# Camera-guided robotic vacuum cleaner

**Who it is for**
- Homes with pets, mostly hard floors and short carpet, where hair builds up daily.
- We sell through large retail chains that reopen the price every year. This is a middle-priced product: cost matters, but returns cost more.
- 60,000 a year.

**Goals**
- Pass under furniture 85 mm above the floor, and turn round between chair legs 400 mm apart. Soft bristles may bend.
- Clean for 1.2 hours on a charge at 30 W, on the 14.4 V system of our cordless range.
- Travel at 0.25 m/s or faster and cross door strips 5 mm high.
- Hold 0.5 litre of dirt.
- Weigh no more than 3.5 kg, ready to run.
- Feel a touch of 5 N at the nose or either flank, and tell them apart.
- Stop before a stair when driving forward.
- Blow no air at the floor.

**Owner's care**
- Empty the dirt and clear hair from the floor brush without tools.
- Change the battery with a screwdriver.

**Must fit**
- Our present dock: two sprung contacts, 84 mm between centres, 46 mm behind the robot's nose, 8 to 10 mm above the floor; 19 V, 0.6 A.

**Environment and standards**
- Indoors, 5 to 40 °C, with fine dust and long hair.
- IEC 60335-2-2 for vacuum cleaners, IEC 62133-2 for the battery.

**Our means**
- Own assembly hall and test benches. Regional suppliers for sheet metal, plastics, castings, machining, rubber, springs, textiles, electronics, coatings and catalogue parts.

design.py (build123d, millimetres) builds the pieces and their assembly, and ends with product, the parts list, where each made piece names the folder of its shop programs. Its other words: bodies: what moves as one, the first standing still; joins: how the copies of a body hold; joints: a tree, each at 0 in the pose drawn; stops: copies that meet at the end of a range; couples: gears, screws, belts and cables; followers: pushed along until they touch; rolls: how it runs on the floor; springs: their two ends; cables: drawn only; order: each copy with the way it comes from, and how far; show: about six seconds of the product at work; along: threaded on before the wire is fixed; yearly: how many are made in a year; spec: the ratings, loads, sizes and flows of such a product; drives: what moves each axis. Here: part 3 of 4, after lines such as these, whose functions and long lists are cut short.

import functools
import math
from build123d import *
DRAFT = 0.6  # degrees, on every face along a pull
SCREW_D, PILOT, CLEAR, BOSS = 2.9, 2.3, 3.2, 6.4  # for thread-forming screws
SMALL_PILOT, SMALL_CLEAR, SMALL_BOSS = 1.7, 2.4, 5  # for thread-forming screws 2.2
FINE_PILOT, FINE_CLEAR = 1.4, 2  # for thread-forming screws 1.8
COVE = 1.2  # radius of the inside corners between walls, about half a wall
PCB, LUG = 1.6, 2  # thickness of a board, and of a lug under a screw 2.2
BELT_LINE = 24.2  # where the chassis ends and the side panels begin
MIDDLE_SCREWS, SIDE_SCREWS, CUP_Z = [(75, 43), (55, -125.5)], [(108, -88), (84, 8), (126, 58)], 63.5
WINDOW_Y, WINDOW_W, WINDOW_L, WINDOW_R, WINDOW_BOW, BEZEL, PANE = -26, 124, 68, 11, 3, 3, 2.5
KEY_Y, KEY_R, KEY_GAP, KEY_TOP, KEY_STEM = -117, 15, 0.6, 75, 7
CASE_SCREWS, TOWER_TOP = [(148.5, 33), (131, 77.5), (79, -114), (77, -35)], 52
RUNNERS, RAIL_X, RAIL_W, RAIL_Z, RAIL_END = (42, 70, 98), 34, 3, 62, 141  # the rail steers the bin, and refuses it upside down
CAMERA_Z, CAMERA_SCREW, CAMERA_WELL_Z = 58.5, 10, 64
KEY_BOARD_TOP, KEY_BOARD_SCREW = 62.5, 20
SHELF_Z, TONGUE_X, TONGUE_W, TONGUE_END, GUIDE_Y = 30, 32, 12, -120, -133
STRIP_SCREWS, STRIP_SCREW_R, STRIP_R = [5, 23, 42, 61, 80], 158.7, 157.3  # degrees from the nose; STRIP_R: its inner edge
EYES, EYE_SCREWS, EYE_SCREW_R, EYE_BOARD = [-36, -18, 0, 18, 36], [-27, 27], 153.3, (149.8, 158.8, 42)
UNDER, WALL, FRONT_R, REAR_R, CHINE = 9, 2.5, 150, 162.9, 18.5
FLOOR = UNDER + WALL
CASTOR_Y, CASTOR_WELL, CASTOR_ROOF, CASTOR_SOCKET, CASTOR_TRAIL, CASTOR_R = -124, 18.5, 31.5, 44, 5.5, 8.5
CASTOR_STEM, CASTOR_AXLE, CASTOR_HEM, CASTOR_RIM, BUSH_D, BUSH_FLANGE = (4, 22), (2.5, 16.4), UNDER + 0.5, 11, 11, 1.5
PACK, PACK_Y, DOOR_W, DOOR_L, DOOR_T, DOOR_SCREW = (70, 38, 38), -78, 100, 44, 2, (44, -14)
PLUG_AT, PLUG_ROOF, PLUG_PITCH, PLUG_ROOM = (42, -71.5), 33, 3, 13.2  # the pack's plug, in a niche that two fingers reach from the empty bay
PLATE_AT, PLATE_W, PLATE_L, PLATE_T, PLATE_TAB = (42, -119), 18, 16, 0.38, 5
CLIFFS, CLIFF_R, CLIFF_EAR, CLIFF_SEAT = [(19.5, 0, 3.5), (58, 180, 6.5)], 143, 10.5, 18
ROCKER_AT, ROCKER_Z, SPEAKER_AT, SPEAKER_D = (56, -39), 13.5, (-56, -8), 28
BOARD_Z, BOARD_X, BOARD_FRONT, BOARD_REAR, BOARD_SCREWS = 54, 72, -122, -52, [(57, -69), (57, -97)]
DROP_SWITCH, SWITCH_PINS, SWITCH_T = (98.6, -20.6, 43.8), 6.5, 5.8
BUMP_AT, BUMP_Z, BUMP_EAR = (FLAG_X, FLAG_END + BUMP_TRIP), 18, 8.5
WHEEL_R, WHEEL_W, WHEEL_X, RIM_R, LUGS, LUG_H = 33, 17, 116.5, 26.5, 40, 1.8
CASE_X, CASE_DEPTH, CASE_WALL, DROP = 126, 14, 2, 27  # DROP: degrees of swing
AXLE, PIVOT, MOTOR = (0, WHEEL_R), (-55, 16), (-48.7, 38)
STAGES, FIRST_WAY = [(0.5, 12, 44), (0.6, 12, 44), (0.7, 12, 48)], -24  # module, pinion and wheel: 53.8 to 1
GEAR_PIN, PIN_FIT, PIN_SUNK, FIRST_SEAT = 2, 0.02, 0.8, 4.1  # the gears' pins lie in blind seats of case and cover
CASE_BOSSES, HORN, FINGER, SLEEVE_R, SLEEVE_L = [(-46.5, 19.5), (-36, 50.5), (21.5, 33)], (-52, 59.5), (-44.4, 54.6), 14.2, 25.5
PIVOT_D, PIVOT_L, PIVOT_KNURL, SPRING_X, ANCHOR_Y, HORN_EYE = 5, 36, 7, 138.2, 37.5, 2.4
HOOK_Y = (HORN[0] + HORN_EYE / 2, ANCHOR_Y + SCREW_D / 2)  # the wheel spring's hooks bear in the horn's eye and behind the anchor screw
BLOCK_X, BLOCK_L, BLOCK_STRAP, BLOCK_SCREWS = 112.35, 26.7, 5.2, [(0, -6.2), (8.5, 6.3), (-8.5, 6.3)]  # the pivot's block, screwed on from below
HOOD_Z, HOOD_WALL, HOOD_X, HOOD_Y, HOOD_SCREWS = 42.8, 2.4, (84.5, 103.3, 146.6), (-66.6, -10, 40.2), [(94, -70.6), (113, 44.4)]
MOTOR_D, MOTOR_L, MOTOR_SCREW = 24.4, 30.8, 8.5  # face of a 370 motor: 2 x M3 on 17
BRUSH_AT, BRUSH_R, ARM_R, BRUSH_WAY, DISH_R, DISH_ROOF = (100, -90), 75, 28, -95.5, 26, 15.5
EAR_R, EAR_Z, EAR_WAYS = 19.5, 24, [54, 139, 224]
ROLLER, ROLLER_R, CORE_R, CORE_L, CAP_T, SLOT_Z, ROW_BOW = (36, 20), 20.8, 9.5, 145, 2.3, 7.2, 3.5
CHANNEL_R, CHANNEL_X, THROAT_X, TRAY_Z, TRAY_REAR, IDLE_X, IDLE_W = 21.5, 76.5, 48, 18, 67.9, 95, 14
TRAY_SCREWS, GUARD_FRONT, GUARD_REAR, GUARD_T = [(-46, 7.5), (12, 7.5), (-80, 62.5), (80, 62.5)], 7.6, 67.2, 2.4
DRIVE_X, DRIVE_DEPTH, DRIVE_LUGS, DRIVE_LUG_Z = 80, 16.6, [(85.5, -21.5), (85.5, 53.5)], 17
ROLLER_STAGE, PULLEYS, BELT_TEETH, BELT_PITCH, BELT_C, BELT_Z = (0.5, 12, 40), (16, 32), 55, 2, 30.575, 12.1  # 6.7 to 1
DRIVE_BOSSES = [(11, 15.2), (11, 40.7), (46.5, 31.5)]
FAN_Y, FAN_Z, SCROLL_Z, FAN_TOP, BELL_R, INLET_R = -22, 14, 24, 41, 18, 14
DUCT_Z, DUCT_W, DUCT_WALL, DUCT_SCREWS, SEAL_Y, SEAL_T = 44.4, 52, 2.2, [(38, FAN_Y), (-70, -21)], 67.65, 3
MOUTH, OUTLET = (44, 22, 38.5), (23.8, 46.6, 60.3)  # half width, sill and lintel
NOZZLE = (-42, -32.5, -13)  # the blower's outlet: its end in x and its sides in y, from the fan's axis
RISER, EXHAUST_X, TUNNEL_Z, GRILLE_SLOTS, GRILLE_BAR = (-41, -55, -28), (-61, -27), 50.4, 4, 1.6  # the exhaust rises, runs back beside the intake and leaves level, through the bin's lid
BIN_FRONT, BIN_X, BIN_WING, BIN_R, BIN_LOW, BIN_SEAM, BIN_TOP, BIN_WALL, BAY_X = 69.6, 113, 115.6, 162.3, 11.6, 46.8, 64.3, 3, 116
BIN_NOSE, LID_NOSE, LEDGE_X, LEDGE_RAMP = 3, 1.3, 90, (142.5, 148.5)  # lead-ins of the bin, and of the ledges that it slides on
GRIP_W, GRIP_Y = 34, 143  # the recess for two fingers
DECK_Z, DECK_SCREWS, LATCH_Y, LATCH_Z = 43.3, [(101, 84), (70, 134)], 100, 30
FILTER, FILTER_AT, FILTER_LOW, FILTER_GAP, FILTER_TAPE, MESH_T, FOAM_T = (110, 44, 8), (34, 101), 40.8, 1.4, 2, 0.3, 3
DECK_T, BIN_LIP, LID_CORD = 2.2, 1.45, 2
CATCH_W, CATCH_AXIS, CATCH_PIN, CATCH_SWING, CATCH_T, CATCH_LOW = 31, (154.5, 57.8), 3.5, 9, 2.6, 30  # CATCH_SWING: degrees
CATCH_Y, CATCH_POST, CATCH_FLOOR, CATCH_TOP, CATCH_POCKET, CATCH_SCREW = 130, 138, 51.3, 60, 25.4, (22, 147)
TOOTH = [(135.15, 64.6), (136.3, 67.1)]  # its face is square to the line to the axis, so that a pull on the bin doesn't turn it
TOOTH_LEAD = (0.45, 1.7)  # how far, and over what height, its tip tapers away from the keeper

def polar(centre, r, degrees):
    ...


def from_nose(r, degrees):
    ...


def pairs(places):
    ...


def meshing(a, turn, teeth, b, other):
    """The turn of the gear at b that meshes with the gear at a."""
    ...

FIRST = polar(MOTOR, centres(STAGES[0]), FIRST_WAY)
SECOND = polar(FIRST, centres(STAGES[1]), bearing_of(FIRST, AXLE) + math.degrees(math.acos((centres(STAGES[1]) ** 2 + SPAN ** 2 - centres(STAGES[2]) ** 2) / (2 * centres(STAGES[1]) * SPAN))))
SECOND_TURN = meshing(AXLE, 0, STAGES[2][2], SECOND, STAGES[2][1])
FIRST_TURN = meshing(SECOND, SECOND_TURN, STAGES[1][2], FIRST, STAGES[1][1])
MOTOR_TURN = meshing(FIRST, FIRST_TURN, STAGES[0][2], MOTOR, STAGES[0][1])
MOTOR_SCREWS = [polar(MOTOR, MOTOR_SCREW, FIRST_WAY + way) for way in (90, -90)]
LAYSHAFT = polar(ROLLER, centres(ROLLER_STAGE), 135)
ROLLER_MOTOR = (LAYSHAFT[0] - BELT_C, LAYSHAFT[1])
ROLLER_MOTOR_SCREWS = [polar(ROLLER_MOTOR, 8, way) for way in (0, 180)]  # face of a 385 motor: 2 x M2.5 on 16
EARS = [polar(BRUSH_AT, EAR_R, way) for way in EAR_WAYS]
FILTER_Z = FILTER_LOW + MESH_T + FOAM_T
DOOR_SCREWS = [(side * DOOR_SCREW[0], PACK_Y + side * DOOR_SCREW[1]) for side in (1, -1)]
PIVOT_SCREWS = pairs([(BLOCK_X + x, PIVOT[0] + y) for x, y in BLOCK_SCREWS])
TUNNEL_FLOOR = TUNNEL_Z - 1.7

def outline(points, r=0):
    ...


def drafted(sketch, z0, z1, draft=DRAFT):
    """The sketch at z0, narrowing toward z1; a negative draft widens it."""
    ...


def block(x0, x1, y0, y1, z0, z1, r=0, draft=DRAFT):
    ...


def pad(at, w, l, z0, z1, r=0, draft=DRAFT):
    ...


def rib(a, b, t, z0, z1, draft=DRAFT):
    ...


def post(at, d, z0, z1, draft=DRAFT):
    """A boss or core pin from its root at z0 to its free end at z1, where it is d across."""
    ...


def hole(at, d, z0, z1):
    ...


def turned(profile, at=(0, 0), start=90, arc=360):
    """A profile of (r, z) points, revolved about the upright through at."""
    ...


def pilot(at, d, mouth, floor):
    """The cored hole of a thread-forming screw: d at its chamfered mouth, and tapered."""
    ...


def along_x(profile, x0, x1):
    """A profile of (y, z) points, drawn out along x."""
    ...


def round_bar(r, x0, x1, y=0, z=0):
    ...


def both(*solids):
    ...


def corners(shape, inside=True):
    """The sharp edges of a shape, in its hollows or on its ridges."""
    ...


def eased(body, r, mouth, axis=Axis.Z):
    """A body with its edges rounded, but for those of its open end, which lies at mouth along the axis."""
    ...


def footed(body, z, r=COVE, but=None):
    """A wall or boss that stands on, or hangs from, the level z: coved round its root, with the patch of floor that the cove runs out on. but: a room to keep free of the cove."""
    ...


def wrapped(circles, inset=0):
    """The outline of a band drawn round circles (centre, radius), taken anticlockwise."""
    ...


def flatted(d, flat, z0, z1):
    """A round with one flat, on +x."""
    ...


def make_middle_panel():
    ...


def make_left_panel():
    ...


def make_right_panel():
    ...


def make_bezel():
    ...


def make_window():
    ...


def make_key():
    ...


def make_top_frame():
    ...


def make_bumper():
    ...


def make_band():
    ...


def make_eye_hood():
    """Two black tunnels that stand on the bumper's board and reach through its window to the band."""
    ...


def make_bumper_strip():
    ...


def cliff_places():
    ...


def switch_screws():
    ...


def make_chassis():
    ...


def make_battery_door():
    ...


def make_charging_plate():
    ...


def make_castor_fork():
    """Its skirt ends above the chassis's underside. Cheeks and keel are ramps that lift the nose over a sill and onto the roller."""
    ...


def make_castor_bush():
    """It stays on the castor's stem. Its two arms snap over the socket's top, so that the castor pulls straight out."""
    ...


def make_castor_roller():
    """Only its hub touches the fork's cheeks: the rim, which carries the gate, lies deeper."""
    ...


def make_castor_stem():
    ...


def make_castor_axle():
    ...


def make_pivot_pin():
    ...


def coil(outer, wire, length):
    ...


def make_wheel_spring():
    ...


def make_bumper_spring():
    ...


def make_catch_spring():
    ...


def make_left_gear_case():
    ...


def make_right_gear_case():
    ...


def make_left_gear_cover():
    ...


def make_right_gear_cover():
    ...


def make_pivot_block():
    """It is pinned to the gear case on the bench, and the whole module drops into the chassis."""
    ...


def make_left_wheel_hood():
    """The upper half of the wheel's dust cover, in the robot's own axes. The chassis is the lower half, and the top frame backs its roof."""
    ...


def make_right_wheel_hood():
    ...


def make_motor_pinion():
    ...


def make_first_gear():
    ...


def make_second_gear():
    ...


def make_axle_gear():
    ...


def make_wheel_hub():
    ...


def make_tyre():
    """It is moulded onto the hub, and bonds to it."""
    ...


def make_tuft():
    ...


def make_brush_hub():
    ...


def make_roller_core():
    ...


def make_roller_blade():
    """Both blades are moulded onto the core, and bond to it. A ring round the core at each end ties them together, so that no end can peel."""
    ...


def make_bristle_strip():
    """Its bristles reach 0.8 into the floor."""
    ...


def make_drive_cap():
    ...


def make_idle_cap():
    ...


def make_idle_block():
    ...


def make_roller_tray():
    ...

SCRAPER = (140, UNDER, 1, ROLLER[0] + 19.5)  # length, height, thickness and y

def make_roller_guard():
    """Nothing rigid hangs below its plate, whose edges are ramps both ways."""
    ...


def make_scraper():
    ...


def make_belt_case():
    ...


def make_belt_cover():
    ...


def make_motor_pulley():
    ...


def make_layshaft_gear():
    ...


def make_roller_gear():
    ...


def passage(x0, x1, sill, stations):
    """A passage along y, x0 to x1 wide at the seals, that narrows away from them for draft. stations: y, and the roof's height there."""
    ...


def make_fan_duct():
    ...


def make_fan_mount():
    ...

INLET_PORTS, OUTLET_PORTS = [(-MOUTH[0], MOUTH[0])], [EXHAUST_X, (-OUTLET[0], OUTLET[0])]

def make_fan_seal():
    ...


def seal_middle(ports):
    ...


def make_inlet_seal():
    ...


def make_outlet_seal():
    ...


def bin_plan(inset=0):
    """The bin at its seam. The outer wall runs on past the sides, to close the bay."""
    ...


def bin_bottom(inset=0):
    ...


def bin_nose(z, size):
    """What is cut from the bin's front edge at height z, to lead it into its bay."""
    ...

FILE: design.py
def make_bin_tub():
    with BuildPart() as tub:
        add(drafted(bin_plan(), BIN_SEAM, BIN_LOW) & bin_bottom())
        add([eased(drafted(bin_plan(BIN_WALL), BIN_SEAM, BIN_LOW) & bin_bottom(BIN_WALL), BIN_WALL / 2, BIN_SEAM), drafted(bin_plan(BIN_LIP), BIN_SEAM, DECK_Z)], mode=Mode.SUBTRACT)
        add([block(-MOUTH[0], MOUTH[0], BIN_FRONT - 1, BIN_FRONT + 4, *MOUTH[1:], draft=0), bin_nose(BIN_LOW, BIN_NOSE)], mode=Mode.SUBTRACT)
        add(footed(block(-MOUTH[0] - 12, MOUTH[0] + 12, BIN_FRONT + 18, BIN_FRONT + 20.4, BIN_LOW + BIN_WALL, MOUTH[1] + 7), BIN_LOW + BIN_WALL))  # keeps the dirt away from the mouth
        with BuildSketch(Plane.XZ.offset(-LATCH_Y)):  # barbs for the lid's latches
            Polygon(*[(BIN_X + x, LATCH_Z + z) for x, z in ((-1, 0), (0.85, 0), (0.85, 0.5), (-0.2, 2.9), (-1, 2.9))], align=None)
            mirror(about=Plane.YZ)
        extrude(amount=4, both=True)
    return tub.part


def make_filter_deck():
    """It is screwed to the lid and comes off with it. The filters go in from below, and the suction draws them against its grid."""
    top, roof = DECK_Z + DECK_T, FILTER_Z + FILTER[2]
    w, l = FILTER[0] + 2 * FILTER_GAP, FILTER[1] + 2 * FILTER_GAP
    with BuildPart() as deck:
        add(drafted(bin_plan(BIN_WALL + 0.2), top, top + 2.5, 0))  # the rim, which enters the lid
        fillet(corners(deck.part, inside=False).filter_by(Axis.Z), COVE)
        add(drafted(bin_plan(BIN_LIP + 0.25), DECK_Z, top, 0))
        add(drafted(bin_plan(BIN_WALL + 1.7), top, top + 3, 0), mode=Mode.SUBTRACT)
        add([footed(pad(FILTER_AT, w + 4, l + 4, DECK_Z, roof + 2, 2.5), top, 1), pad(FILTER_AT, w + 4, l + 4, DECK_Z, FILTER_LOW, 2.5)])
        add([eased(pad(FILTER_AT, w + 0.1, l + 0.1, FILTER_LOW, roof, 1.2), 0.9, FILTER_LOW), *(hole(at, SMALL_CLEAR, DECK_Z, top) for at in pairs(DECK_SCREWS))], mode=Mode.SUBTRACT)
        with BuildSketch(Plane.XY.offset(roof)):
            with Locations(FILTER_AT):
                with GridLocations(27, 21, 4, 2):
                    RectangleRounded(25, 19, 1)
        extrude(amount=2, mode=Mode.SUBTRACT)
    return deck.part


def make_filter_seal():
    """Foam tape round the pleated filter, which its pocket squeezes by 30 %: it seals the filter's edge and holds it in."""
    w, l, h = FILTER
    with BuildPart() as tape:
        with BuildSketch():
            RectangleRounded(w + 2 * FILTER_TAPE, l + 2 * FILTER_TAPE, 1 + FILTER_TAPE)
            RectangleRounded(w, l, 1, mode=Mode.SUBTRACT)
        extrude(amount=h - 2)
    return tape.part


def make_lid_seal():
    """A square cord between the tub's lip and the deck's rim, which the lid squeezes by 35 %: no dirty air gets round the filter."""
    low, outer = DECK_Z + DECK_T, (BIN_LIP + BIN_WALL + 0.2 - LID_CORD) / 2
    with BuildPart() as cord:
        add(drafted(bin_plan(outer), low, low + LID_CORD, 0))
        add(drafted(bin_plan(outer + LID_CORD), low, low + LID_CORD, 0), mode=Mode.SUBTRACT)
    return cord.part


MESH, FOAM = ((FILTER[0] + 2 * FILTER_GAP + more, FILTER[1] + 2 * FILTER_GAP + more) for more in (-0.6, 1))  # the foam, with the mesh on it, is tight in the pocket


def filter_mat(size, thickness):
    with BuildPart() as mat:
        with BuildSketch():
            RectangleRounded(*size, 1)
        extrude(amount=thickness)
    return mat.part


def make_mesh_filter():
    return filter_mat(MESH, MESH_T)


def make_foam_filter():
    return filter_mat(FOAM, FOAM_T)


def catch_pocket(grow=0):
    pocket = block(-CATCH_POCKET - grow, CATCH_POCKET + grow, CATCH_Y - 1.2 - grow, 180, TUNNEL_FLOOR if grow else CATCH_FLOOR, 70, 1 + grow, -DRAFT)
    return pocket if grow else pocket & post((0, 0), 2 * (BIN_R - BIN_WALL), CATCH_FLOOR, 70, -DRAFT)


def rail_groove(grow=0):
    """The groove in the lid for the frame's rail, flared at its mouth; with grow, the wall round it."""
    x, y = RAIL_W / 2 + 0.3 + grow, BIN_FRONT
    side = [(x + 3, y - 1), (x + 3, y + 1), (x, y + 13), (x, RAIL_END + 1 + grow)]
    return drafted(outline([(RAIL_X + u, v) for u, v in side] + [(RAIL_X - u, v) for u, v in reversed(side)]), RAIL_Z - 0.3 - grow, BIN_TOP + 1, -DRAFT)


def tunnel():
    """The exhaust's way through the lid, and the slots of its grille in the rear wall."""
    way = passage(*EXHAUST_X, TUNNEL_Z, [(SEAL_Y, OUTLET[2]), (BIN_R, OUTLET[2] - 1)])
    pitch = (EXHAUST_X[1] - EXHAUST_X[0]) / GRILLE_SLOTS
    bars = [pad((EXHAUST_X[0] + pitch * k, BIN_R - 10), GRILLE_BAR, 30, BIN_SEAM, BIN_TOP, draft=0) for k in range(1, GRILLE_SLOTS)]
    return way.cut(*(bar.cut(hole((0, 0), 2 * (BIN_R - BIN_WALL), BIN_SEAM, BIN_TOP)) for bar in bars))


def lid_outlet():
    """The window to the fan. Its sill runs on over the lid's cord, and squeezes it."""
    return passage(-OUTLET[0], OUTLET[0], TUNNEL_Z, [(SEAL_Y, OUTLET[2]), (BIN_FRONT + 4.5, OUTLET[2] - 0.1)])


def make_bin_lid():
    """One latch is lifted by its tab, and the lid tilts off the other with deck and filters in it."""
    roof, tab, (x0, x1), (y, z) = BIN_TOP - WALL, BIN_X + 0.15, EXHAUST_X, CATCH_AXIS
    stop = z - (y - CATCH_Y) * math.sin(math.radians(CATCH_SWING)) - (z - CATCH_TOP + CATCH_T) * math.cos(math.radians(CATCH_SWING))
    with BuildPart() as lid:
        add(drafted(bin_plan(), BIN_SEAM, BIN_TOP))
        room = drafted(bin_plan(BIN_WALL), BIN_SEAM, roof).cut(catch_pocket(2.3), block(x0 - 2.2, x1 + 2.1, 60, 170, TUNNEL_FLOOR, 70, draft=-DRAFT))
        add(eased(room, COVE, BIN_SEAM).cut(rail_groove(2.2)), mode=Mode.SUBTRACT)
        add([catch_pocket(), rail_groove(), tunnel(), bin_nose(BIN_TOP, -LID_NOSE), lid_outlet(),
             block(x0 + 1, x1 - 3, BIN_FRONT + 4, 144, OUTLET[2] + 2, BIN_TOP, 2, -DRAFT)], mode=Mode.SUBTRACT)
        add(both(block(GRIP_W / 2 + 0.1, GRIP_W / 2 + 2.8, GRIP_Y + 1, BIN_R - 3, CATCH_FLOOR, CATCH_TOP), pad(CATCH_SCREW, 7.6, SMALL_BOSS, CATCH_FLOOR, CATCH_TOP)))  # the catch's cheeks
        add([post((0, CATCH_POST), 4.4, CATCH_FLOOR, CATCH_FLOOR + 1.2), *both(block(9, 11, CATCH_Y - 2, CATCH_Y + 2, CATCH_FLOOR, stop))])  # its spring's seat and its stops
        add([post(at, SMALL_BOSS, roof, DECK_Z + DECK_T) for at in pairs(DECK_SCREWS)])
        with BuildSketch(Plane.XZ.offset(-LATCH_Y)):  # latches
            Polygon((tab + 1.3, LATCH_Z - 7), (tab + 2.4, LATCH_Z - 7), (tab + 1.6, LATCH_Z - 2.7), (tab + 1.6, BIN_SEAM + 1.5), (BIN_X - 0.5, BIN_SEAM + 5), (BIN_X - 0.5, BIN_SEAM), (tab, BIN_SEAM), (tab, LATCH_Z - 2.7), align=None)
            mirror(about=Plane.YZ)
        extrude(amount=8, both=True)
        r = CATCH_PIN / 2 + 0.1
        cradle = round_bar(r, 0, GRIP_W / 2 + 3.5, y, z).fuse(along_x([(y - r, z), (y + r, z), (y + r + 0.05, CATCH_TOP), (y - r - 0.05, CATCH_TOP)], 0, GRIP_W / 2 + 3.5))
        add([*both(cradle, pilot(CATCH_SCREW, SMALL_PILOT, CATCH_TOP, CATCH_FLOOR), block(BIN_X, BIN_X + 3, LATCH_Y - 4.3, LATCH_Y + 4.3, LATCH_Z - 0.15, LATCH_Z + 3.6, draft=0)),
             *(pilot(at, SMALL_PILOT, DECK_Z + DECK_T, roof - 6) for at in pairs(DECK_SCREWS))], mode=Mode.SUBTRACT)
    return lid.part


def make_bin_catch():
    """A bell crank. Two fingers hook behind its paddle: their pull drops the tooth, and then draws the bin. Its x and y are the robot's y and z."""
    (y, z), under, face = CATCH_AXIS, CATCH_TOP - CATCH_T, BIN_R - 1
    back = face - CATCH_T
    root, top = map(Vector, TOOTH)
    land, tip = top + (root - top) * TOOTH_LEAD[1] / (top.Y - root.Y), top - Vector(TOOTH_LEAD[0], 0)
    tooth = [(at.X, at.Y) for at in (root, land, tip, tip - Vector(0.7, 0))]
    side = [(CATCH_Y, under), (y - 3, under), (y - 1, z - 3), (back, z - 3), (back, CATCH_LOW + 4), (back - 1.2, CATCH_LOW + 1.5), (back - 1.2, CATCH_LOW), (face - 1, CATCH_LOW), (face, CATCH_LOW + 1),
            (face, BIN_TOP - 0.8), (back, BIN_TOP - 0.8), (back, z), (y + 1, z), (y - 1, CATCH_TOP), (CATCH_Y + 3.4, CATCH_TOP), (CATCH_Y + 3.4, CATCH_TOP + 0.8), *tooth, (CATCH_Y, BIN_TOP - 0.2)]
    with BuildPart() as catch:
        for way in (1, -1):
            add([drafted(outline(side), 0, way * CATCH_W / 2, 0.5), post(CATCH_AXIS, CATCH_PIN + 0.5, 0, way * (GRIP_W / 2 - 0.1)), hole(CATCH_AXIS, CATCH_PIN, 0, way * (GRIP_W / 2 + 3))])
        with Locations(Location((CATCH_POST, under + 0.3, 0), (90, 0, 0))):
            Cone(2.3, 1.8, 1.5, align=(Align.CENTER, Align.CENTER, Align.MIN))  # seats the spring
    return catch.part


def make_catch_cover():
    """It keeps the catch's pins in their cradles, and is the catch's upper stop."""
    with BuildPart() as cover:
        add(block(0.4 - CATCH_POCKET, CATCH_POCKET - 0.4, TOOTH[1][0] + 0.5, CATCH_AXIS[0] + 2, CATCH_TOP, CATCH_TOP + LUG, 2))
        add([hole(at, SMALL_CLEAR, CATCH_TOP, CATCH_TOP + LUG) for at in pairs([CATCH_SCREW])], mode=Mode.SUBTRACT)
    return cover.part


# ---- Boards, bare ----

KEY_BOARD, EYE_SOCKET, SOCKET_Z = (48, 28), -9, BOARD_Z + PCB + 2.4
SOCKETS = {  # on the main board: the middle of each mouth, and the way it faces
    "battery": (45.4, BOARD_REAR, 90), "power": (57.7, BOARD_REAR, 90), "roller": (29.5, BOARD_REAR, 90), "camera": (0, BOARD_REAR, 90), "fan": (-15, BOARD_REAR, 90), "speaker": (-49, BOARD_REAR, 90),
    "dock": (34, BOARD_FRONT, -90), "eyes": (-31, BOARD_FRONT, -90), "keys": (0, -91, -90),
}
for hand, side in (("left", 1), ("right", -1)):
    SOCKETS |= {f"{hand} {name}": (side * BOARD_X, y, 90 - 90 * side) for name, y in (("wheel", -62), ("drop", -74), ("side floor", -82.5), ("brush", -91))}
    SOCKETS |= {f"{hand} {name}": (side * x, BOARD_FRONT, -90) for name, x in (("front floor", 45), ("bump", 64))}
PEG_D, PEGS = 3, [(SOCKETS[name][0] + x, BOARD_REAR - 5.15) for name, x in (("battery", 0), ("power", 0), ("roller", -2.35), ("roller", 2.35))]  # for the pegs of the Micro-Fit sockets
EYE_HOLES = [from_nose(EYE_SCREW_R, way) for way in EYE_SCREWS]


def make_main_board():
    with BuildPart() as board:
        with BuildSketch():
            with Locations((0, (BOARD_FRONT + BOARD_REAR) / 2)):
                RectangleRounded(2 * BOARD_X, BOARD_REAR - BOARD_FRONT, 3)
            with Locations(*pairs(BOARD_SCREWS)):
                Circle(CLEAR / 2, mode=Mode.SUBTRACT)
            with Locations(*PEGS):
                Circle(PEG_D / 2, mode=Mode.SUBTRACT)
        extrude(amount=PCB)
    return board.part


def make_key_board():
    with BuildPart() as board:
        with BuildSketch():
            RectangleRounded(*KEY_BOARD, 2)
            with Locations(*pairs([(KEY_BOARD_SCREW, 0)])):
                Circle(SMALL_CLEAR / 2, mode=Mode.SUBTRACT)
        extrude(amount=PCB)
    return board.part


def make_bumper_board():
    inner, outer, sweep = EYE_BOARD
    with BuildPart() as board:
        add(turned([(inner, 0), (outer, 0), (outer, PCB), (inner, PCB)], start=-90 - sweep, arc=2 * sweep))
        add([hole(at, SMALL_CLEAR, 0, PCB) for at in EYE_HOLES], mode=Mode.SUBTRACT)
    return board.part


# ---- Bought parts ----


def pan_screw(d, length, head, high, point):
    with BuildPart() as screw:
        with BuildSketch(Plane.XZ):
            Polygon((0, -length), (d / 2 - 0.5 * point, -length), (d / 2, point - length), (d / 2, 0), (head / 2, 0), (head / 2, 0.55 * high), (0.32 * head, high), (0, high), align=None)
        revolve(axis=Axis.Z)
        with BuildSketch(Plane.XY.offset(high)):
            Rectangle(0.52 * head, 0.13 * head)
            Rectangle(0.13 * head, 0.52 * head)
        extrude(amount=-0.55 * high, mode=Mode.SUBTRACT)
    return screw.part


def make_large_screw():
    return pan_screw(SCREW_D, 9.5, 5.5, 2.4, 2.3)


def make_small_screw(length=6.5):
    return pan_screw(2.2, length, 4.2, 1.8, 1.76)


def make_fine_screw(length):
    return pan_screw(1.8, length, 3.4, 1.49, 1.44)


def make_machine_screw(d, length):
    return pan_screw(d, length, {2.5: 5, 3: 5.6}[d], {2.5: 2.1, 3: 2.4}[d], 0.3)


def ring(bore, outside, width):
    return coil(outside, (outside - bore) / 2, width)


def dowel(d, length):
    with BuildPart() as pin:
        Cylinder(d / 2, length, align=(Align.CENTER, Align.CENTER, Align.MIN))
        chamfer(pin.edges().filter_by(GeomType.CIRCLE), 0.2)
    return pin.part


def make_wheel_motor():
    with BuildPart() as motor:
        add(hole((0, 0), MOTOR_D, 0, 3 - MOTOR_L))
        fillet(motor.faces().sort_by(Axis.Z)[-1].edges(), 0.8)
        add([hole((0, 0), 6.4, 0, 1.6), hole((0, 0), MOTOR_D - 1, 3 - MOTOR_L, -MOTOR_L), hole((0, 0), 6, -MOTOR_L, -MOTOR_L - 1.2),
             hole((0, 0), MOTOR_D - 1, -MOTOR_L - 1.2, -MOTOR_L - 2.4),  # encoder board, with two Hall sensors and a socket
             *(pad(polar((0, 0), 8.2, way), 2.4, 2.4, -MOTOR_L - 2.4, -MOTOR_L - 5.5, draft=0) for way in (-45, -135)), pad((0, 8.6), 10, 3.4, -MOTOR_L - 2.4, -MOTOR_L - 6, draft=0)])
        add([hole((0, 0), 2.06, 2, -MOTOR_L - 3), *(hole((x, 0), 3, 0, -4) for x in (MOTOR_SCREW, -MOTOR_SCREW))], mode=Mode.SUBTRACT)
    return motor.part


def make_wheel_rotor():
    with BuildPart() as rotor:
        add([flatted(2, 1.7, 3.5, 9), hole((0, 0), 2, 3.5, -MOTOR_L - 3), hole((0, 0), 12, -MOTOR_L - 3, -MOTOR_L - 5.5)])  # with its magnet disc
    return rotor.part

def make_roller_motor():
    with BuildPart() as motor:
        add(hole((0, 0), 27.7, 0, -32.3))
        fillet(motor.faces().sort_by(Axis.Z)[-1].edges(), 0.9)
        add([hole((0, 0), 26.7, -32.3, -37.8), hole((0, 0), 10, 0, 2), hole((0, 0), 10, -37.8, -40.3), *(pad((x, 0), 0.4, 2.8, -37.8, -42.8, draft=0) for x in (9.1, -9.1))])
        add([hole((0, 0), 2.34, 2, -3), *(hole((x, 0), 2.5, 0, -3.5) for x in (8, -8))], mode=Mode.SUBTRACT)
    return motor.part


def make_roller_rotor():
    with BuildPart() as shaft:
        add([flatted(2.3, 2, 3, 12), hole((0, 0), 2.3, 3, -2.9)])
    return shaft.part


BELT_RADII = [count * BELT_PITCH / (2 * math.pi) for count in PULLEYS]
BELT_LEAN = math.asin((BELT_RADII[0] - BELT_RADII[1]) / BELT_C)
BELT_RUN = BELT_C * math.cos(BELT_LEAN)


def on_belt(s, h):
    """The point s along the belt from the top of the motor's pulley, h outside the pitch line."""
    (r1, r2), a = BELT_RADII, BELT_LEAN
    wrap = r2 * (math.pi - 2 * a)
    if s < BELT_RUN:
        return (r1 + h) * math.sin(a) + s * math.cos(a), (r1 + h) * math.cos(a) - s * math.sin(a)
    if s < BELT_RUN + wrap:
        return polar((BELT_C, 0), r2 + h, math.degrees(math.pi / 2 - a - (s - BELT_RUN) / r2))
    s -= BELT_RUN + wrap
    if s < BELT_RUN:
        return BELT_C + (r2 + h) * math.sin(a) - s * math.cos(a), -(r2 + h) * math.cos(a) - s * math.sin(a)
    return polar((0, 0), r1 + h, math.degrees(a - math.pi / 2 - (s - BELT_RUN) / r1))


def make_belt():
    tooth = [(-0.68, -0.254), (-0.481, -0.725), (-0.216, -0.96), (0.216, -0.96), (0.481, -0.725), (0.68, -0.254)]
    with BuildPart() as belt:
        add(drafted(wrapped([((0, 0), BELT_RADII[0] + 0.376), ((BELT_C, 0), BELT_RADII[1] + 0.376)]), -3, 3, 0))
        add(drafted(outline([on_belt((k + 0.5) * BELT_PITCH + u, h) for k in range(BELT_TEETH) for u, h in tooth]), -3, 3, 0), mode=Mode.SUBTRACT)
    return belt.part


def make_brush_motor():
    foot, ears = DISH_ROOF + WALL, [polar((0, 0), EAR_R, way - EAR_WAYS[1]) for way in EAR_WAYS]
    with BuildPart() as unit:
        add([hole((0, 0), 10.8, DISH_ROOF + 0.2, foot), hole((0, 0), 25, foot, foot + 11), hole((0, 0), MOTOR_D, foot + 11, foot + 28), hole((0, 0), MOTOR_D - 1, foot + 28, foot + 31), hole((0, 0), 6, foot + 31, foot + 32.5),
             *(pad((0, y), 2.2, 0.4, foot + 31, foot + 34, draft=0) for y in (8, -8)), *(drafted(wrapped([(at, 3), ((at[0] / 2, at[1] / 2), 4)]), EAR_Z, EAR_Z + 2, 0) for at in ears)])
        add([hole((0, 0), 6.1, DISH_ROOF, foot + 6), *(hole(at, SMALL_CLEAR, EAR_Z, EAR_Z + 2) for at in ears)], mode=Mode.SUBTRACT)
    return unit.part


def make_brush_shaft():
    with BuildPart() as shaft:
        add([pad((0, 0), 5, 5, 11.3, DISH_ROOF - 0.7, 0.9, 0), hole((0, 0), 6, DISH_ROOF - 0.7, DISH_ROOF + WALL + 5.9)])
        add(hole((0, 0), 2.5, 11.3, 17.5), mode=Mode.SUBTRACT)
    return shaft.part


def make_blower():
    scroll = [((-1.5, 0), 29), ((0, -2), 30.5)]
    with BuildPart() as blower:
        add([drafted(wrapped(scroll), SCROLL_Z, FAN_TOP, 0), block(NOZZLE[0], 0, *NOZZLE[1:], SCROLL_Z, FAN_TOP, draft=0), hole((0, 0), 2 * BELL_R, FAN_Z, SCROLL_Z), hole((0, 0), 2 * INLET_R + 2.4, FAN_TOP, FAN_TOP + 2)])
        add([drafted(wrapped(scroll, 1.5), SCROLL_Z + 1.5, FAN_TOP - 1.5, 0), block(NOZZLE[0] - 1, 0, NOZZLE[1] + 1.5, NOZZLE[2] - 1.5, SCROLL_Z + 1.5, FAN_TOP - 1.5, draft=0),
             hole((0, 0), 2 * INLET_R, FAN_TOP - 2, FAN_TOP + 2), hole((0, 0), 3.06, FAN_Z + 2, SCROLL_Z + 2)], mode=Mode.SUBTRACT)
    return blower.part


def make_impeller():
    plate = SCROLL_Z + 2.5
    with BuildPart() as impeller:
        add([hole((0, 0), 3, FAN_Z + 2.1, plate), turned([(0, plate), (25, plate), (25, plate + 1.2), (8, plate + 1.2), (2, plate + 7), (0, plate + 7)])])
        add([rib(polar((0, 0), 12, way), polar((0, 0), 24.3, way + 42), 1, plate + 1.2, FAN_TOP - 2.5, 0) for way in range(0, 360, 40)])
    return impeller.part


def make_battery():
    with BuildPart() as pack:
        Box(*PACK, align=(Align.CENTER, Align.CENTER, Align.MIN))
        fillet(pack.edges().filter_by(Axis.X), 9)
    return pack.part


def plug_ways():
    return [hole((0, PLUG_PITCH * k), 1.7, -15, 10) for k in (-1, 0, 1)]


def make_battery_socket():
    with BuildPart() as socket:
        add([pad((0, 0), 4.4, 9.9, -7, 10, draft=0), pad((0, 0), 6, 12.5, -1.3, 0, draft=0)])
        with BuildSketch(Plane.YZ):  # snap wedges
            Polygon((4.9, WALL + 0.05), (5.65, WALL + 0.1), (4.9, WALL + 5), align=None)
            mirror(about=Plane.XZ)
        with BuildSketch(Plane.XZ):  # the latch's ramp
            Polygon((-2.2, -6.5), (-2.2, -4), (-2.9, -4), (-2.9, -4.4), align=None)
        extrude(amount=1.5, both=True)
        add([pad((0, 0), 3.2, 8.7, -7, 0, draft=0), *plug_ways()], mode=Mode.SUBTRACT)
    return socket.part


def make_battery_plug():
    with BuildPart() as plug:
        add([pad((0, 0), 3.9, 9.6, -15, -7, draft=0), pad((0, 0), 3.1, 8.6, -7, -0.1, draft=0)])
        with BuildSketch(Plane.XZ):  # the latch, which faces the bay
            Polygon((-1.9, -10), (-1.9, -9), (-3, -9), (-3, -3.95), (-2.3, -3.95), (-2.3, -3.3), (-3.3, -2), (-3.9, -2), (-3.9, -14), (-3, -14), (-3, -10), align=None)
        extrude(amount=1.5, both=True)
        add(plug_ways(), mode=Mode.SUBTRACT)
    return plug.part


def make_pleated_filter():
    w, l, h = FILTER
    with BuildPart() as cassette:
        add(pad((0, 0), w, l, 0, h, 1, 0))
        add(pad((0, 0), w - 4, l - 4, 0, h, draft=0), mode=Mode.SUBTRACT)
        folds = [((w - 4) * (k / 36 - 0.5), 0.5 + (h - 3) * (k % 2)) for k in range(37)]
        with BuildSketch(Plane.XZ):
            Polygon(*folds, *[(x, z + 1.5) for x, z in reversed(folds)], align=None)
        extrude(amount=l / 2 - 2, both=True)
        add(pad((0, 0), w - 3, 1.5, 0, h, draft=0))  # a bar to pull it out by
    return cassette.part


def make_floor_sensor():
    with BuildPart() as sensor:
        add([pad((0, 0), 12, 5, UNDER + 0.3, FLOOR, draft=0), pad((0, 0), 14, 7.5, FLOOR, CLIFF_SEAT + 2, 1, 0), pad((0, 0), 7.5, 4, CLIFF_SEAT + 2, CLIFF_SEAT + 4, draft=0),
             drafted(wrapped([((CLIFF_EAR, 0), 2.8), ((4, 0), 3.2)]), CLIFF_SEAT, CLIFF_SEAT + 2, 0)])
        add([hole((CLIFF_EAR, 0), SMALL_CLEAR, CLIFF_SEAT, CLIFF_SEAT + 2), *(hole((x, 0), 3.2, UNDER, UNDER + 1) for x in (3, -3))], mode=Mode.SUBTRACT)
    return sensor.part


def make_bump_sensor():
    """A slotted optical switch, with its beam across the slot over the origin."""
    with BuildPart() as sensor:
        add([block(-6.5, 6.5, -3, 5.5, 0, 3, 0.5, 0), *both(block(2.5, 6, -2.5, 2.5, 3, 9.3, draft=0)), drafted(wrapped([((0, BUMP_EAR), 2.8), ((0, 3), 3.2)]), 0, LUG, 0), hole((0, 0), 1.85, -2, 0)])
        add([hole((0, BUMP_EAR), SMALL_CLEAR, 0, LUG), *both(block(2.5, 2.8, -0.25, 0.25, 5.5, 7.5, draft=0))], mode=Mode.SUBTRACT)
    return sensor.part


def make_camera():
    with BuildPart() as camera:
        add([pad((0, 0), 26, 18, -1, 0, 1.5, 0), pad((0, 0), 12, 12, 0, 2.8, 1, 0), hole((0, 0), 8.2, 2.8, 8)])
        add([turned([(0, 7.5), (1.8, 7.2), (3, 8), (0, 8)]), *(hole(at, FINE_CLEAR, -1, 0) for at in pairs([(CAMERA_SCREW, 0)]))], mode=Mode.SUBTRACT)
    return camera.part


def make_speaker():
    with BuildPart() as speaker:
        with BuildSketch(Plane.XZ):
            Polygon((0, 0.8), (5, 1.6), (12, 0.6), (12, 0), (SPEAKER_D / 2, 0), (SPEAKER_D / 2, 1.6), (11, 3.2), (6.75, 3.2), (6.75, 5), (0, 5), align=None)
        revolve(axis=Axis.Z)
    return speaker.part


LEVER_HINGE, LEVER_LIFT = (-5.4, 5.3), 12.5


def make_switch_case():
    with BuildPart() as case:
        add(block(-6.4, 6.4, -1.5, 5, 0, SWITCH_T, 0.4, 0))
        add([block(x - 0.25, x + 0.25, -5, -1.5, SWITCH_T / 2 - 0.6, SWITCH_T / 2 + 0.6, draft=0) for x in (-5.08, 0, 5.08)])
        add([*(hole(at, 2, 0, SWITCH_T) for at in pairs([(SWITCH_PINS / 2, 0)])), pad((-1.5, 3.6), 2.5, 2.8, SWITCH_T / 2 - 0.85, SWITCH_T / 2 + 0.85, draft=0),
             hole(LEVER_HINGE, 1.3, SWITCH_T / 2 - 1.7, SWITCH_T / 2 + 1.7)], mode=Mode.SUBTRACT)
    return case.part


def make_switch_lever():
    low, top = SWITCH_T / 2 - 1.6, SWITCH_T / 2 + 1.6
    with BuildPart() as lever:
        add([hole(LEVER_HINGE, 1.2, low, top), rib(LEVER_HINGE, polar(LEVER_HINGE, 10.8, LEVER_LIFT), 0.3, low, top, 0)])
        with Locations(Location((-1.5, 5.05, SWITCH_T / 2), (90, 0, 0))):
            Cylinder(0.8, 2.1)  # plunger
    return lever.part


def make_tact_body():
    with BuildPart() as body:
        add([pad((0, 0), 6, 6, 0, 3.5, draft=0), *(pad((x, 0), 0.7, 9, 0, 0.3, draft=0) for x in (2.25, -2.25))])
        add(hole((0, 0), 3.7, 2.2, 3.5), mode=Mode.SUBTRACT)
    return body.part


def make_tact_button():
    with BuildPart() as button:
        add(hole((0, 0), 3.5, 2.7, 5))
    return button.part


def make_rocker_housing():
    with BuildPart() as housing:
        add([pad((0, 0), 15, 10.5, 0, 1.5, 1, 0), pad((0, 0), 13.2, 8.2, 0, -10.5, draft=0), *(pad((x, 0), 0.8, 2.8, -10.5, -16.5, draft=0) for x in (0, 5))])
        with BuildSketch(Plane.XZ):  # snap wedges
            Polygon((6.55, -1.85), (7.3, -1.9), (6.55, -6.8), align=None)
            mirror(about=Plane.YZ)
        extrude(amount=1.9, both=True)
        add(pad((0, 0), 11.2, 6.8, -4, 2, draft=0), mode=Mode.SUBTRACT)
        with Locations(Location((0, 0, 0.75), (90, 0, 0))):
            Cylinder(0.65, 7.7, mode=Mode.SUBTRACT)
    return housing.part


def make_rocker():
    with BuildPart() as rocker:
        with BuildSketch(Plane((0, 0, 0.75), x_dir=(1, 0, 0), z_dir=(0, -1, 0))):
            Circle(5.45)
            Polygon((0, 1.1), (6, 3.5), (6, -1), (-6, -3), (-6, 1.1), align=None, mode=Mode.INTERSECT)
        extrude(amount=3.25, both=True)
        with Locations(Location((0, 0, 0.75), (90, 0, 0))):
            Cylinder(0.6, 7.6)
    return rocker.part


# ---- Places ----

SIDES = (1, -1)  # left, right
PULLEY_TURNS = (90 - math.degrees(BELT_LEAN - 1 / BELT_RADII[0]), 90 - math.degrees(BELT_LEAN + (BELT_PITCH * 17.5 - BELT_RUN) / BELT_RADII[1]))
ROLLER_TURN = meshing(LAYSHAFT, PULLEY_TURNS[1], ROLLER_STAGE[1], ROLLER, ROLLER_STAGE[2]) % (360 / ROLLER_STAGE[2]) + 45
FLIP = Rot(180, 0, 0)


def across(side, x, at=(0, 0), turn=0):
    """On an axis along x, through at = (y, z), pointing outward on that side."""
    return Plane((side * x, *at), x_dir=(0, *polar((0, 0), 1, turn)), z_dir=(side, 0, 0)).location


def in_module(at, z=0, turn=0, flip=False):
    return [across(side, CASE_X + z, at, turn) * Rot(180 * flip, 0, 0) for side in SIDES]


def in_drive(at, z=0, turn=0):
    return across(1, DRIVE_X + z, at, turn)


def copies(piece, places):
    return [place * piece for place in places]


def from_above(places, z):
    return [Pos(*at, z) for at in places]


def from_below(places, z):
    return [Pos(*at, z) * FLIP for at in places]


def switch_place(side, x, y, z):
    """A microswitch lying flat, its lever toward the nose and the lever's tip outboard."""
    return Plane((side * x, y, z + SWITCH_T * (side > 0)), x_dir=(side, 0, 0), z_dir=(0, 0, -side)).location


SWITCHES = [switch_place(side, *DROP_SWITCH) for side in SIDES]
BRUSHES = [Pos(side * BRUSH_AT[0], BRUSH_AT[1]) * Rot(0, 0, BRUSH_WAY if side > 0 else 180 - BRUSH_WAY) for side in SIDES]
TACTS = from_above(pairs([(KEY_STEM, KEY_Y)]), KEY_BOARD_TOP)
ON_ROLLER = Pos(0, *ROLLER) * Rot(ROLLER_TURN, 0, 0)

if __name__ == "__main__":
    large, small, long = make_large_screw(), make_small_screw(), make_small_screw(8)
    assembly = Compound(children=[
        Pos() * make_chassis(),  # Chassis-1
        Pos() * make_top_frame(),  # Top frame-1
        Pos() * make_middle_panel(),  # Middle panel-1
        Pos() * make_left_panel(),  # Left panel-1
        Pos() * make_right_panel(),  # Right panel-1
        Pos() * make_bezel(),  # Bezel-1
        Pos() * make_window(),  # Window-1
        *copies(make_key(), [Pos(0, KEY_Y) * Rot(0, 0, way) for way in (0, 180)]),  # Key
        Pos(0, KEY_Y, KEY_BOARD_TOP - PCB) * make_key_board(),  # Key board-1
        *copies(make_tact_body(), TACTS),  # Key switch
        *copies(make_tact_button(), TACTS),  # Key switch button
        *copies(small, from_below(pairs([(KEY_BOARD_SCREW, KEY_Y)]), KEY_BOARD_TOP - PCB)),  # Key board screw
        Pos(0, WINDOW_Y, CAMERA_Z) * make_camera(),  # Camera-1
        *copies(make_fine_screw(5.5), from_below(pairs([(CAMERA_SCREW, WINDOW_Y)]), CAMERA_Z - 1)),  # Camera screw
        *copies(long, from_below(pairs(MIDDLE_SCREWS + SIDE_SCREWS), CUP_Z - 2)),  # Panel screw
        *copies(large, from_below(pairs(CASE_SCREWS), TOWER_TOP - WALL)),  # Case screw
        Pos() * make_bumper(),  # Bumper-1
        Pos() * make_band(),  # Band-1
        Pos() * make_bumper_strip(),  # Bumper strip-1
        *copies(small, from_below(pairs([from_nose(STRIP_SCREW_R, way) for way in STRIP_SCREWS]), BELT_LINE - 2)),  # Strip screw
        Pos(0, 0, SHELF_Z) * make_bumper_board(),  # Bumper board-1
        *copies(small, from_above(EYE_HOLES, SHELF_Z + PCB)),  # Bumper board screw
        *copies(make_eye_hood(), [Rot(0, 0, way) for way in EYES]),  # Eye hood
        *copies(make_bump_sensor(), from_above(pairs([BUMP_AT]), BUMP_Z)),  # Bump sensor
        *copies(small, from_above(pairs([(BUMP_AT[0], BUMP_AT[1] + BUMP_EAR)]), BUMP_Z + LUG)),  # Bump sensor screw
        *copies(make_bumper_spring(), [Pos(x, y, SHELF_Z - 1.25) * Rot(-90, 0, 0) for x, y in pairs([(TONGUE_X, TONGUE_END)])]),  # Bumper spring
        *copies(ring(3.2, 9, 0.8), from_above(pairs([(TONGUE_X, GUIDE_Y)]), SHELF_Z)),  # Guide washer
        *copies(large, from_above(pairs([(TONGUE_X, GUIDE_Y)]), SHELF_Z + 0.8)),  # Guide screw
        *copies(make_switch_case(), SWITCHES),  # Microswitch
        *copies(make_switch_lever(), SWITCHES),  # Microswitch lever
        *copies(make_fine_screw(10), from_above(switch_screws(), DROP_SWITCH[2] + SWITCH_T)),  # Switch screw
        across(1, CASE_X) * make_left_gear_case(),  # Left gear case-1
        across(1, -CASE_X) * make_right_gear_case(),  # Right gear case-1
        across(1, CASE_X) * make_left_gear_cover(),  # Left gear cover-1
        across(1, -CASE_X) * make_right_gear_cover(),  # Right gear cover-1
        *copies(small, [place for at in CASE_BOSSES for place in in_module(at, CASE_DEPTH + CASE_WALL)]),  # Gear cover screw
        *copies(make_wheel_motor(), [across(side, CASE_X, MOTOR, FIRST_WAY + 90 * side) for side in SIDES]),  # Wheel motor
        *copies(make_wheel_rotor(), in_module(MOTOR, turn=MOTOR_TURN)),  # Wheel rotor
        *copies(make_machine_screw(3, 5), [place for at in MOTOR_SCREWS for place in in_module(at, CASE_WALL)]),  # Wheel motor screw
        *copies(make_motor_pinion(), in_module(MOTOR, turn=MOTOR_TURN)),  # Motor pinion
        *copies(make_first_gear(), in_module(FIRST, turn=FIRST_TURN)),  # First gear
        *copies(make_second_gear(), in_module(SECOND, turn=SECOND_TURN)),  # Second gear
        *copies(make_axle_gear(), in_module(AXLE)),  # Axle gear
        *copies(dowel(GEAR_PIN, 16), in_module(FIRST, -PIN_SUNK) + in_module(SECOND, -PIN_SUNK)),  # Gear pin
        *copies(ring(8, 10.6, 5), in_module(AXLE, -5)),  # Wheel bearing inner
        *copies(ring(10.7, 16, 5), in_module(AXLE, -5)),  # Wheel bearing outer
        *copies(make_wheel_hub(), in_module(AXLE)),  # Wheel hub
        *copies(make_tyre(), in_module(AXLE, WHEEL_X - CASE_X)),  # Tyre
        *copies(large, in_module(AXLE, -16.2, flip=True)),  # Wheel screw
        *copies(make_pivot_block(), from_above(pairs([(BLOCK_X, PIVOT[0])]), 0)),  # Pivot block
        *copies(long, from_below(PIVOT_SCREWS, UNDER + 1)),  # Pivot block screw
        *copies(make_pivot_pin(), in_module(PIVOT, BLOCK_X - BLOCK_L / 2 - 0.2 - CASE_X, flip=True)),  # Pivot pin
        *copies(make_wheel_spring(), [Pos(side * SPRING_X, HOOK_Y[0], HORN[1]) * Rot(-90, 0, 0) for side in SIDES]),  # Wheel spring
        *copies(large, from_above(pairs([(SPRING_X, ANCHOR_Y)]), HORN[1] + 0.5)),  # Anchor screw
        Pos() * make_left_wheel_hood(),  # Left wheel hood-1
        Pos() * make_right_wheel_hood(),  # Right wheel hood-1
        *copies(large, from_above(pairs(HOOD_SCREWS), HOOD_Z + HOOD_WALL)),  # Hood screw
        Pos(0, CASTOR_Y) * make_castor_fork(),  # Castor fork-1
        Pos(0, CASTOR_Y, CASTOR_SOCKET + 0.3) * make_castor_stem(),  # Castor stem-1
        Pos(0, CASTOR_Y) * make_castor_bush(),  # Castor bush-1
        across(1, 0, (CASTOR_Y + CASTOR_TRAIL, CASTOR_R)) * make_castor_roller(),  # Castor roller-1
        across(1, CASTOR_AXLE[1] / 2, (CASTOR_Y + CASTOR_TRAIL, CASTOR_R)) * make_castor_axle(),  # Castor axle-1
        *copies(make_brush_motor(), [Pos(side * BRUSH_AT[0], BRUSH_AT[1]) * Rot(0, 0, 90 + side * (EAR_WAYS[1] - 90)) for side in SIDES]),  # Brush motor
        *copies(small, from_above(pairs(EARS), EAR_Z + 2)),  # Brush motor screw
        *copies(make_brush_shaft(), BRUSHES),  # Brush shaft
        *copies(make_brush_hub(), BRUSHES),  # Brush hub
        *copies(make_tuft(), [place * Rot(0, 0, way) for place in BRUSHES for way in (0, 120, 240)]),  # Tuft
        *copies(make_machine_screw(2.5, 6), from_below(pairs([BRUSH_AT]), 9.4)),  # Brush screw
        in_drive((0, 0)) * make_belt_case(),  # Belt case-1
        in_drive((0, 0)) * make_belt_cover(),  # Belt cover-1
        *copies(small, [in_drive(at, DRIVE_DEPTH + CASE_WALL) for at in DRIVE_BOSSES]),  # Belt cover screw
        *copies(small, from_above(DRIVE_LUGS, DRIVE_LUG_Z + LUG)),  # Belt case screw
        in_drive(ROLLER_MOTOR) * make_roller_motor(),  # Roller motor-1
        in_drive(ROLLER_MOTOR, turn=PULLEY_TURNS[0]) * make_roller_rotor(),  # Roller rotor-1
        *copies(make_machine_screw(2.5, 5), [in_drive(at, CASE_WALL) for at in ROLLER_MOTOR_SCREWS]),  # Roller motor screw
        in_drive(ROLLER_MOTOR, turn=PULLEY_TURNS[0]) * make_motor_pulley(),  # Motor pulley-1
        in_drive(ROLLER_MOTOR, BELT_Z) * make_belt(),  # Belt-1
        in_drive(LAYSHAFT, turn=PULLEY_TURNS[1]) * make_layshaft_gear(),  # Layshaft gear-1
        in_drive(LAYSHAFT, -0.1) * dowel(GEAR_PIN, 18),  # Layshaft-1
        in_drive(ROLLER, turn=ROLLER_TURN) * make_roller_gear(),  # Roller gear-1
        in_drive(ROLLER, -4) * ring(10, 12.9, 5),  # Roller bearing inner-1
        in_drive(ROLLER, -4) * ring(13, 19, 5),  # Roller bearing outer-1
        ON_ROLLER * make_roller_core(),  # Roller core-1
        ON_ROLLER * Rot(90, 0, 0) * make_roller_blade(),  # Roller blade-1
        *copies(make_bristle_strip(), [ON_ROLLER * Rot(way, 0, 0) for way in (0, 180)]),  # Bristle strip
        across(1, CORE_L / 2, ROLLER, ROLLER_TURN) * make_drive_cap(),  # Drive cap-1
        across(-1, CORE_L / 2, ROLLER) * make_idle_cap(),  # Idle cap-1
        across(-1, CORE_L / 2 - 1.5, ROLLER) * dowel(3, 16),  # Roller pin-1
        across(-1, CORE_L / 2 + 5.5, ROLLER) * make_idle_block(),  # Idle block-1
        Pos() * make_roller_tray(),  # Roller tray-1
        *copies(small, from_above(TRAY_SCREWS, TRAY_Z + LUG)),  # Tray screw
        Pos() * make_roller_guard(),  # Roller guard-1
        Pos(0, SCRAPER[3], SCRAPER[1] / 2) * Rot(-90, 0, 0) * make_scraper(),  # Scraper-1
        Pos(0, FAN_Y) * make_fan_mount(),  # Fan mount-1
        Pos(0, FAN_Y) * make_blower(),  # Blower-1
        Pos(0, FAN_Y) * make_impeller(),  # Impeller-1
        Pos(0, FAN_Y, FAN_TOP) * make_fan_seal(),  # Fan seal-1
        Pos() * make_fan_duct(),  # Fan duct-1
        *copies(large, from_above(DUCT_SCREWS, DUCT_Z + DUCT_WALL)),  # Duct screw
        Pos(0, TRAY_REAR - 0.13, sum(MOUTH[1:]) / 2) * Rot(DRAFT - 90, 0, 0) * make_inlet_seal(),  # Inlet seal-1
        Pos(seal_middle(OUTLET_PORTS), SEAL_Y, sum(OUTLET[1:]) / 2) * Rot(-90, 0, 0) * make_outlet_seal(),  # Outlet seal-1
        Pos() * make_bin_tub(),  # Bin tub-1
        Pos() * make_filter_deck(),  # Filter deck-1
        Pos() * make_lid_seal(),  # Lid seal-1
        *copies(long, from_below(pairs(DECK_SCREWS), DECK_Z)),  # Deck screw
        Pos(*FILTER_AT, FILTER_LOW) * make_mesh_filter(),  # Mesh filter-1
        Pos(*FILTER_AT, FILTER_LOW + MESH_T) * make_foam_filter(),  # Foam filter-1
        Pos(*FILTER_AT, FILTER_Z) * make_pleated_filter(),  # Pleated filter-1
        Pos(*FILTER_AT, FILTER_Z + 1) * make_filter_seal(),  # Filter seal-1
        Pos() * make_bin_lid(),  # Bin lid-1
        across(1, 0) * make_bin_catch(),  # Bin catch-1
        Pos(0, CATCH_POST, CATCH_FLOOR) * make_catch_spring(),  # Catch spring-1
        Pos() * make_catch_cover(),  # Catch cover-1
        *copies(small, from_above(pairs([CATCH_SCREW]), CATCH_TOP + LUG)),  # Catch screw
        Pos(0, PACK_Y, UNDER + DOOR_T) * make_battery(),  # Battery-1
        Pos(*PLUG_AT, PLUG_ROOF) * make_battery_socket(),  # Battery socket-1
        Pos(*PLUG_AT, PLUG_ROOF) * make_battery_plug(),  # Battery plug-1
        Pos(0, PACK_Y, UNDER) * make_battery_door(),  # Battery door-1
        *copies(small, from_below(DOOR_SCREWS, UNDER)),  # Door screw
        *copies(make_charging_plate(), from_above(pairs([PLATE_AT]), UNDER)),  # Charging plate
        *copies(make_floor_sensor(), cliff_places()),  # Floor sensor
        *copies(small, [place * Pos(CLIFF_EAR, 0, CLIFF_SEAT + 2) for place in cliff_places()]),  # Floor sensor screw
        Pos(*ROCKER_AT, ROCKER_Z) * FLIP * make_rocker_housing(),  # Power switch-1
        Pos(*ROCKER_AT, ROCKER_Z) * FLIP * make_rocker(),  # Power rocker-1
        Pos(*SPEAKER_AT, FLOOR + 1) * make_speaker(),  # Speaker-1
        Pos(0, 0, BOARD_Z) * make_main_board(),  # Main board-1
        *copies(large, from_above(pairs(BOARD_SCREWS), BOARD_Z + PCB)),  # Board screw
    ])


# ---- The product ----

SILVER, SLATE, BLACK, TEAL, WHITE = "#b4b5b9 paint", "#3b3e49 plastic", "#1c1c1e plastic", "#12908c plastic", "#e8e6df plastic"
UP, DOWN, AHEAD, BEHIND, LEFT, RIGHT = [0, 0, 1], [0, 0, -1], [0, -1, 0], [0, 1, 0], [1, 0, 0], [-1, 0, 0]
HANDS = [(1, "left", 1), (2, "right", -1)]  # copy, name and side
WHEEL_RATIO = math.prod(wheel / pinion for _, pinion, wheel in STAGES)

MADE = {
    "Chassis": ("PC-ABS", BLACK), "Top frame": ("PC-ABS", BLACK), "Middle panel": ("ABS", SILVER), "Left panel": ("ABS", SILVER), "Right panel": ("ABS", SILVER),
    "Bezel": ("ABS", "#2c2e36 plastic"), "Window": ("PC", "clear"), "Key": ("ABS", SLATE), "Bumper": ("PC-ABS", SLATE), "Band": ("PC", "#050506 plastic"), "Bumper strip": ("PC-ABS", "#222225 plastic"),
    "Eye hood": ("ABS", BLACK), "Pivot block": ("acetal (POM)", BLACK), "Catch cover": ("ABS", SLATE),
    "Left gear case": ("PA6-GF30", BLACK), "Right gear case": ("PA6-GF30", BLACK), "Left gear cover": ("PA6-GF30", BLACK), "Right gear cover": ("PA6-GF30", BLACK),
    "Motor pinion": ("acetal (POM)", WHITE), "First gear": ("PA6", WHITE), "Second gear": ("acetal (POM)", WHITE), "Axle gear": ("PA6", WHITE),
    "Left wheel hood": ("PC-ABS", BLACK), "Right wheel hood": ("PC-ABS", BLACK), "Wheel hub": ("ABS", BLACK), "Tyre": ("TPE", "black rubber"), "Pivot pin": ("cold-heading steel C10C", "zinc steel"), "Castor stem": ("cold-heading steel C10C", "zinc steel"),
    "Castor axle": ("cold-heading steel C10C", "zinc steel"), "Castor bush": ("acetal (POM)", WHITE), "Castor fork": ("acetal (POM)", BLACK), "Castor roller": ("PA6", WHITE), "Brush hub": ("TPU", TEAL),
    "Belt case": ("PA6-GF30", BLACK), "Belt cover": ("PA6-GF30", BLACK), "Motor pulley": ("acetal (POM)", WHITE), "Layshaft gear": ("acetal (POM)", WHITE), "Roller gear": ("PA6", WHITE),
    "Roller core": ("ABS", BLACK), "Roller blade": ("TPE", TEAL), "Drive cap": ("ABS", BLACK), "Idle cap": ("ABS", BLACK), "Idle block": ("acetal (POM)", WHITE),
    "Roller tray": ("PC-ABS", BLACK), "Roller guard": ("ABS", TEAL), "Scraper": ("rubber", "black rubber"),
    "Fan mount": ("rubber", "grey rubber"), "Fan seal": ("foam", "black"), "Fan duct": ("ABS", BLACK), "Inlet seal": ("foam", "black"), "Outlet seal": ("foam", "black"),
    "Bin tub": ("PC", "#46474b plastic"), "Filter deck": ("PC", "#46474b plastic"), "Mesh filter": ("fabric", "grey"), "Foam filter": ("foam", "black"), "Bin lid": ("PC", "#55565b plastic"), "Bin catch": ("acetal (POM)", SLATE),
    "Battery door": ("ABS", BLACK), "Charging plate": ("brass C260", "nickel"), "Main board": ("FR4", "green"), "Key board": ("FR4", "green"), "Bumper board": ("FR4", "green"),
    "Wheel spring": ("stainless steel 304", "stainless steel"), "Bumper spring": ("stainless steel 304", "stainless steel"), "Catch spring": ("stainless steel 304", "stainless steel"),
}
STANDARD = {
    "TAPPING 2.9x9.5": ["Case screw", "Guide screw", "Wheel screw", "Anchor screw", "Hood screw", "Duct screw", "Board screw"],
    "TAPPING 2.2x6.5": ["Key board screw", "Strip screw", "Bumper board screw", "Gear cover screw", "Brush motor screw", "Belt cover screw", "Belt case screw", "Tray screw", "Catch screw", "Door screw", "Floor sensor screw",
                        "Bump sensor screw"],
    "TAPPING 1.8x5.5": ["Camera screw"], "TAPPING 1.8x10": ["Switch screw"], "TAPPING 2.2x8": ["Panel screw", "Pivot block screw", "Deck screw"],
    "ISO7045 M3x5": ["Wheel motor screw"], "ISO7045 M2.5x5": ["Roller motor screw"], "ISO7045 M2.5x6": ["Brush screw"],
    "ISO2338 2x16": ["Gear pin"], "ISO2338 2x18": ["Layshaft"], "ISO2338 3x16": ["Roller pin"],
    "BEARING 688": ["Wheel bearing inner", "Wheel bearing outer"], "BEARING 6800": ["Roller bearing inner", "Roller bearing outer"],
}


def tapped(d, pitch, places, z0, z1):
    return [{"male": False, "d": d, "pitch": pitch, "from": [*at, z0], "to": [*at, z1]} for at in places]


def unit(name, *parts):
    """A bought unit; each part is its piece's name, material, finish, grams, and maybe more words."""
    return {piece: {"bought": name, "material": material, "finish": finish, "grams": grams, **(more[0] if more else {})} for piece, material, finish, grams, *more in parts}


PIECES = {name: {"folder": name.lower().replace(" ", "_"), "material": material, "finish": finish} for name, (material, finish) in MADE.items()}
PIECES["Charging plate"]["set"] = True
PIECES |= {name: {"bought": size} for size, names in STANDARD.items() for name in names}
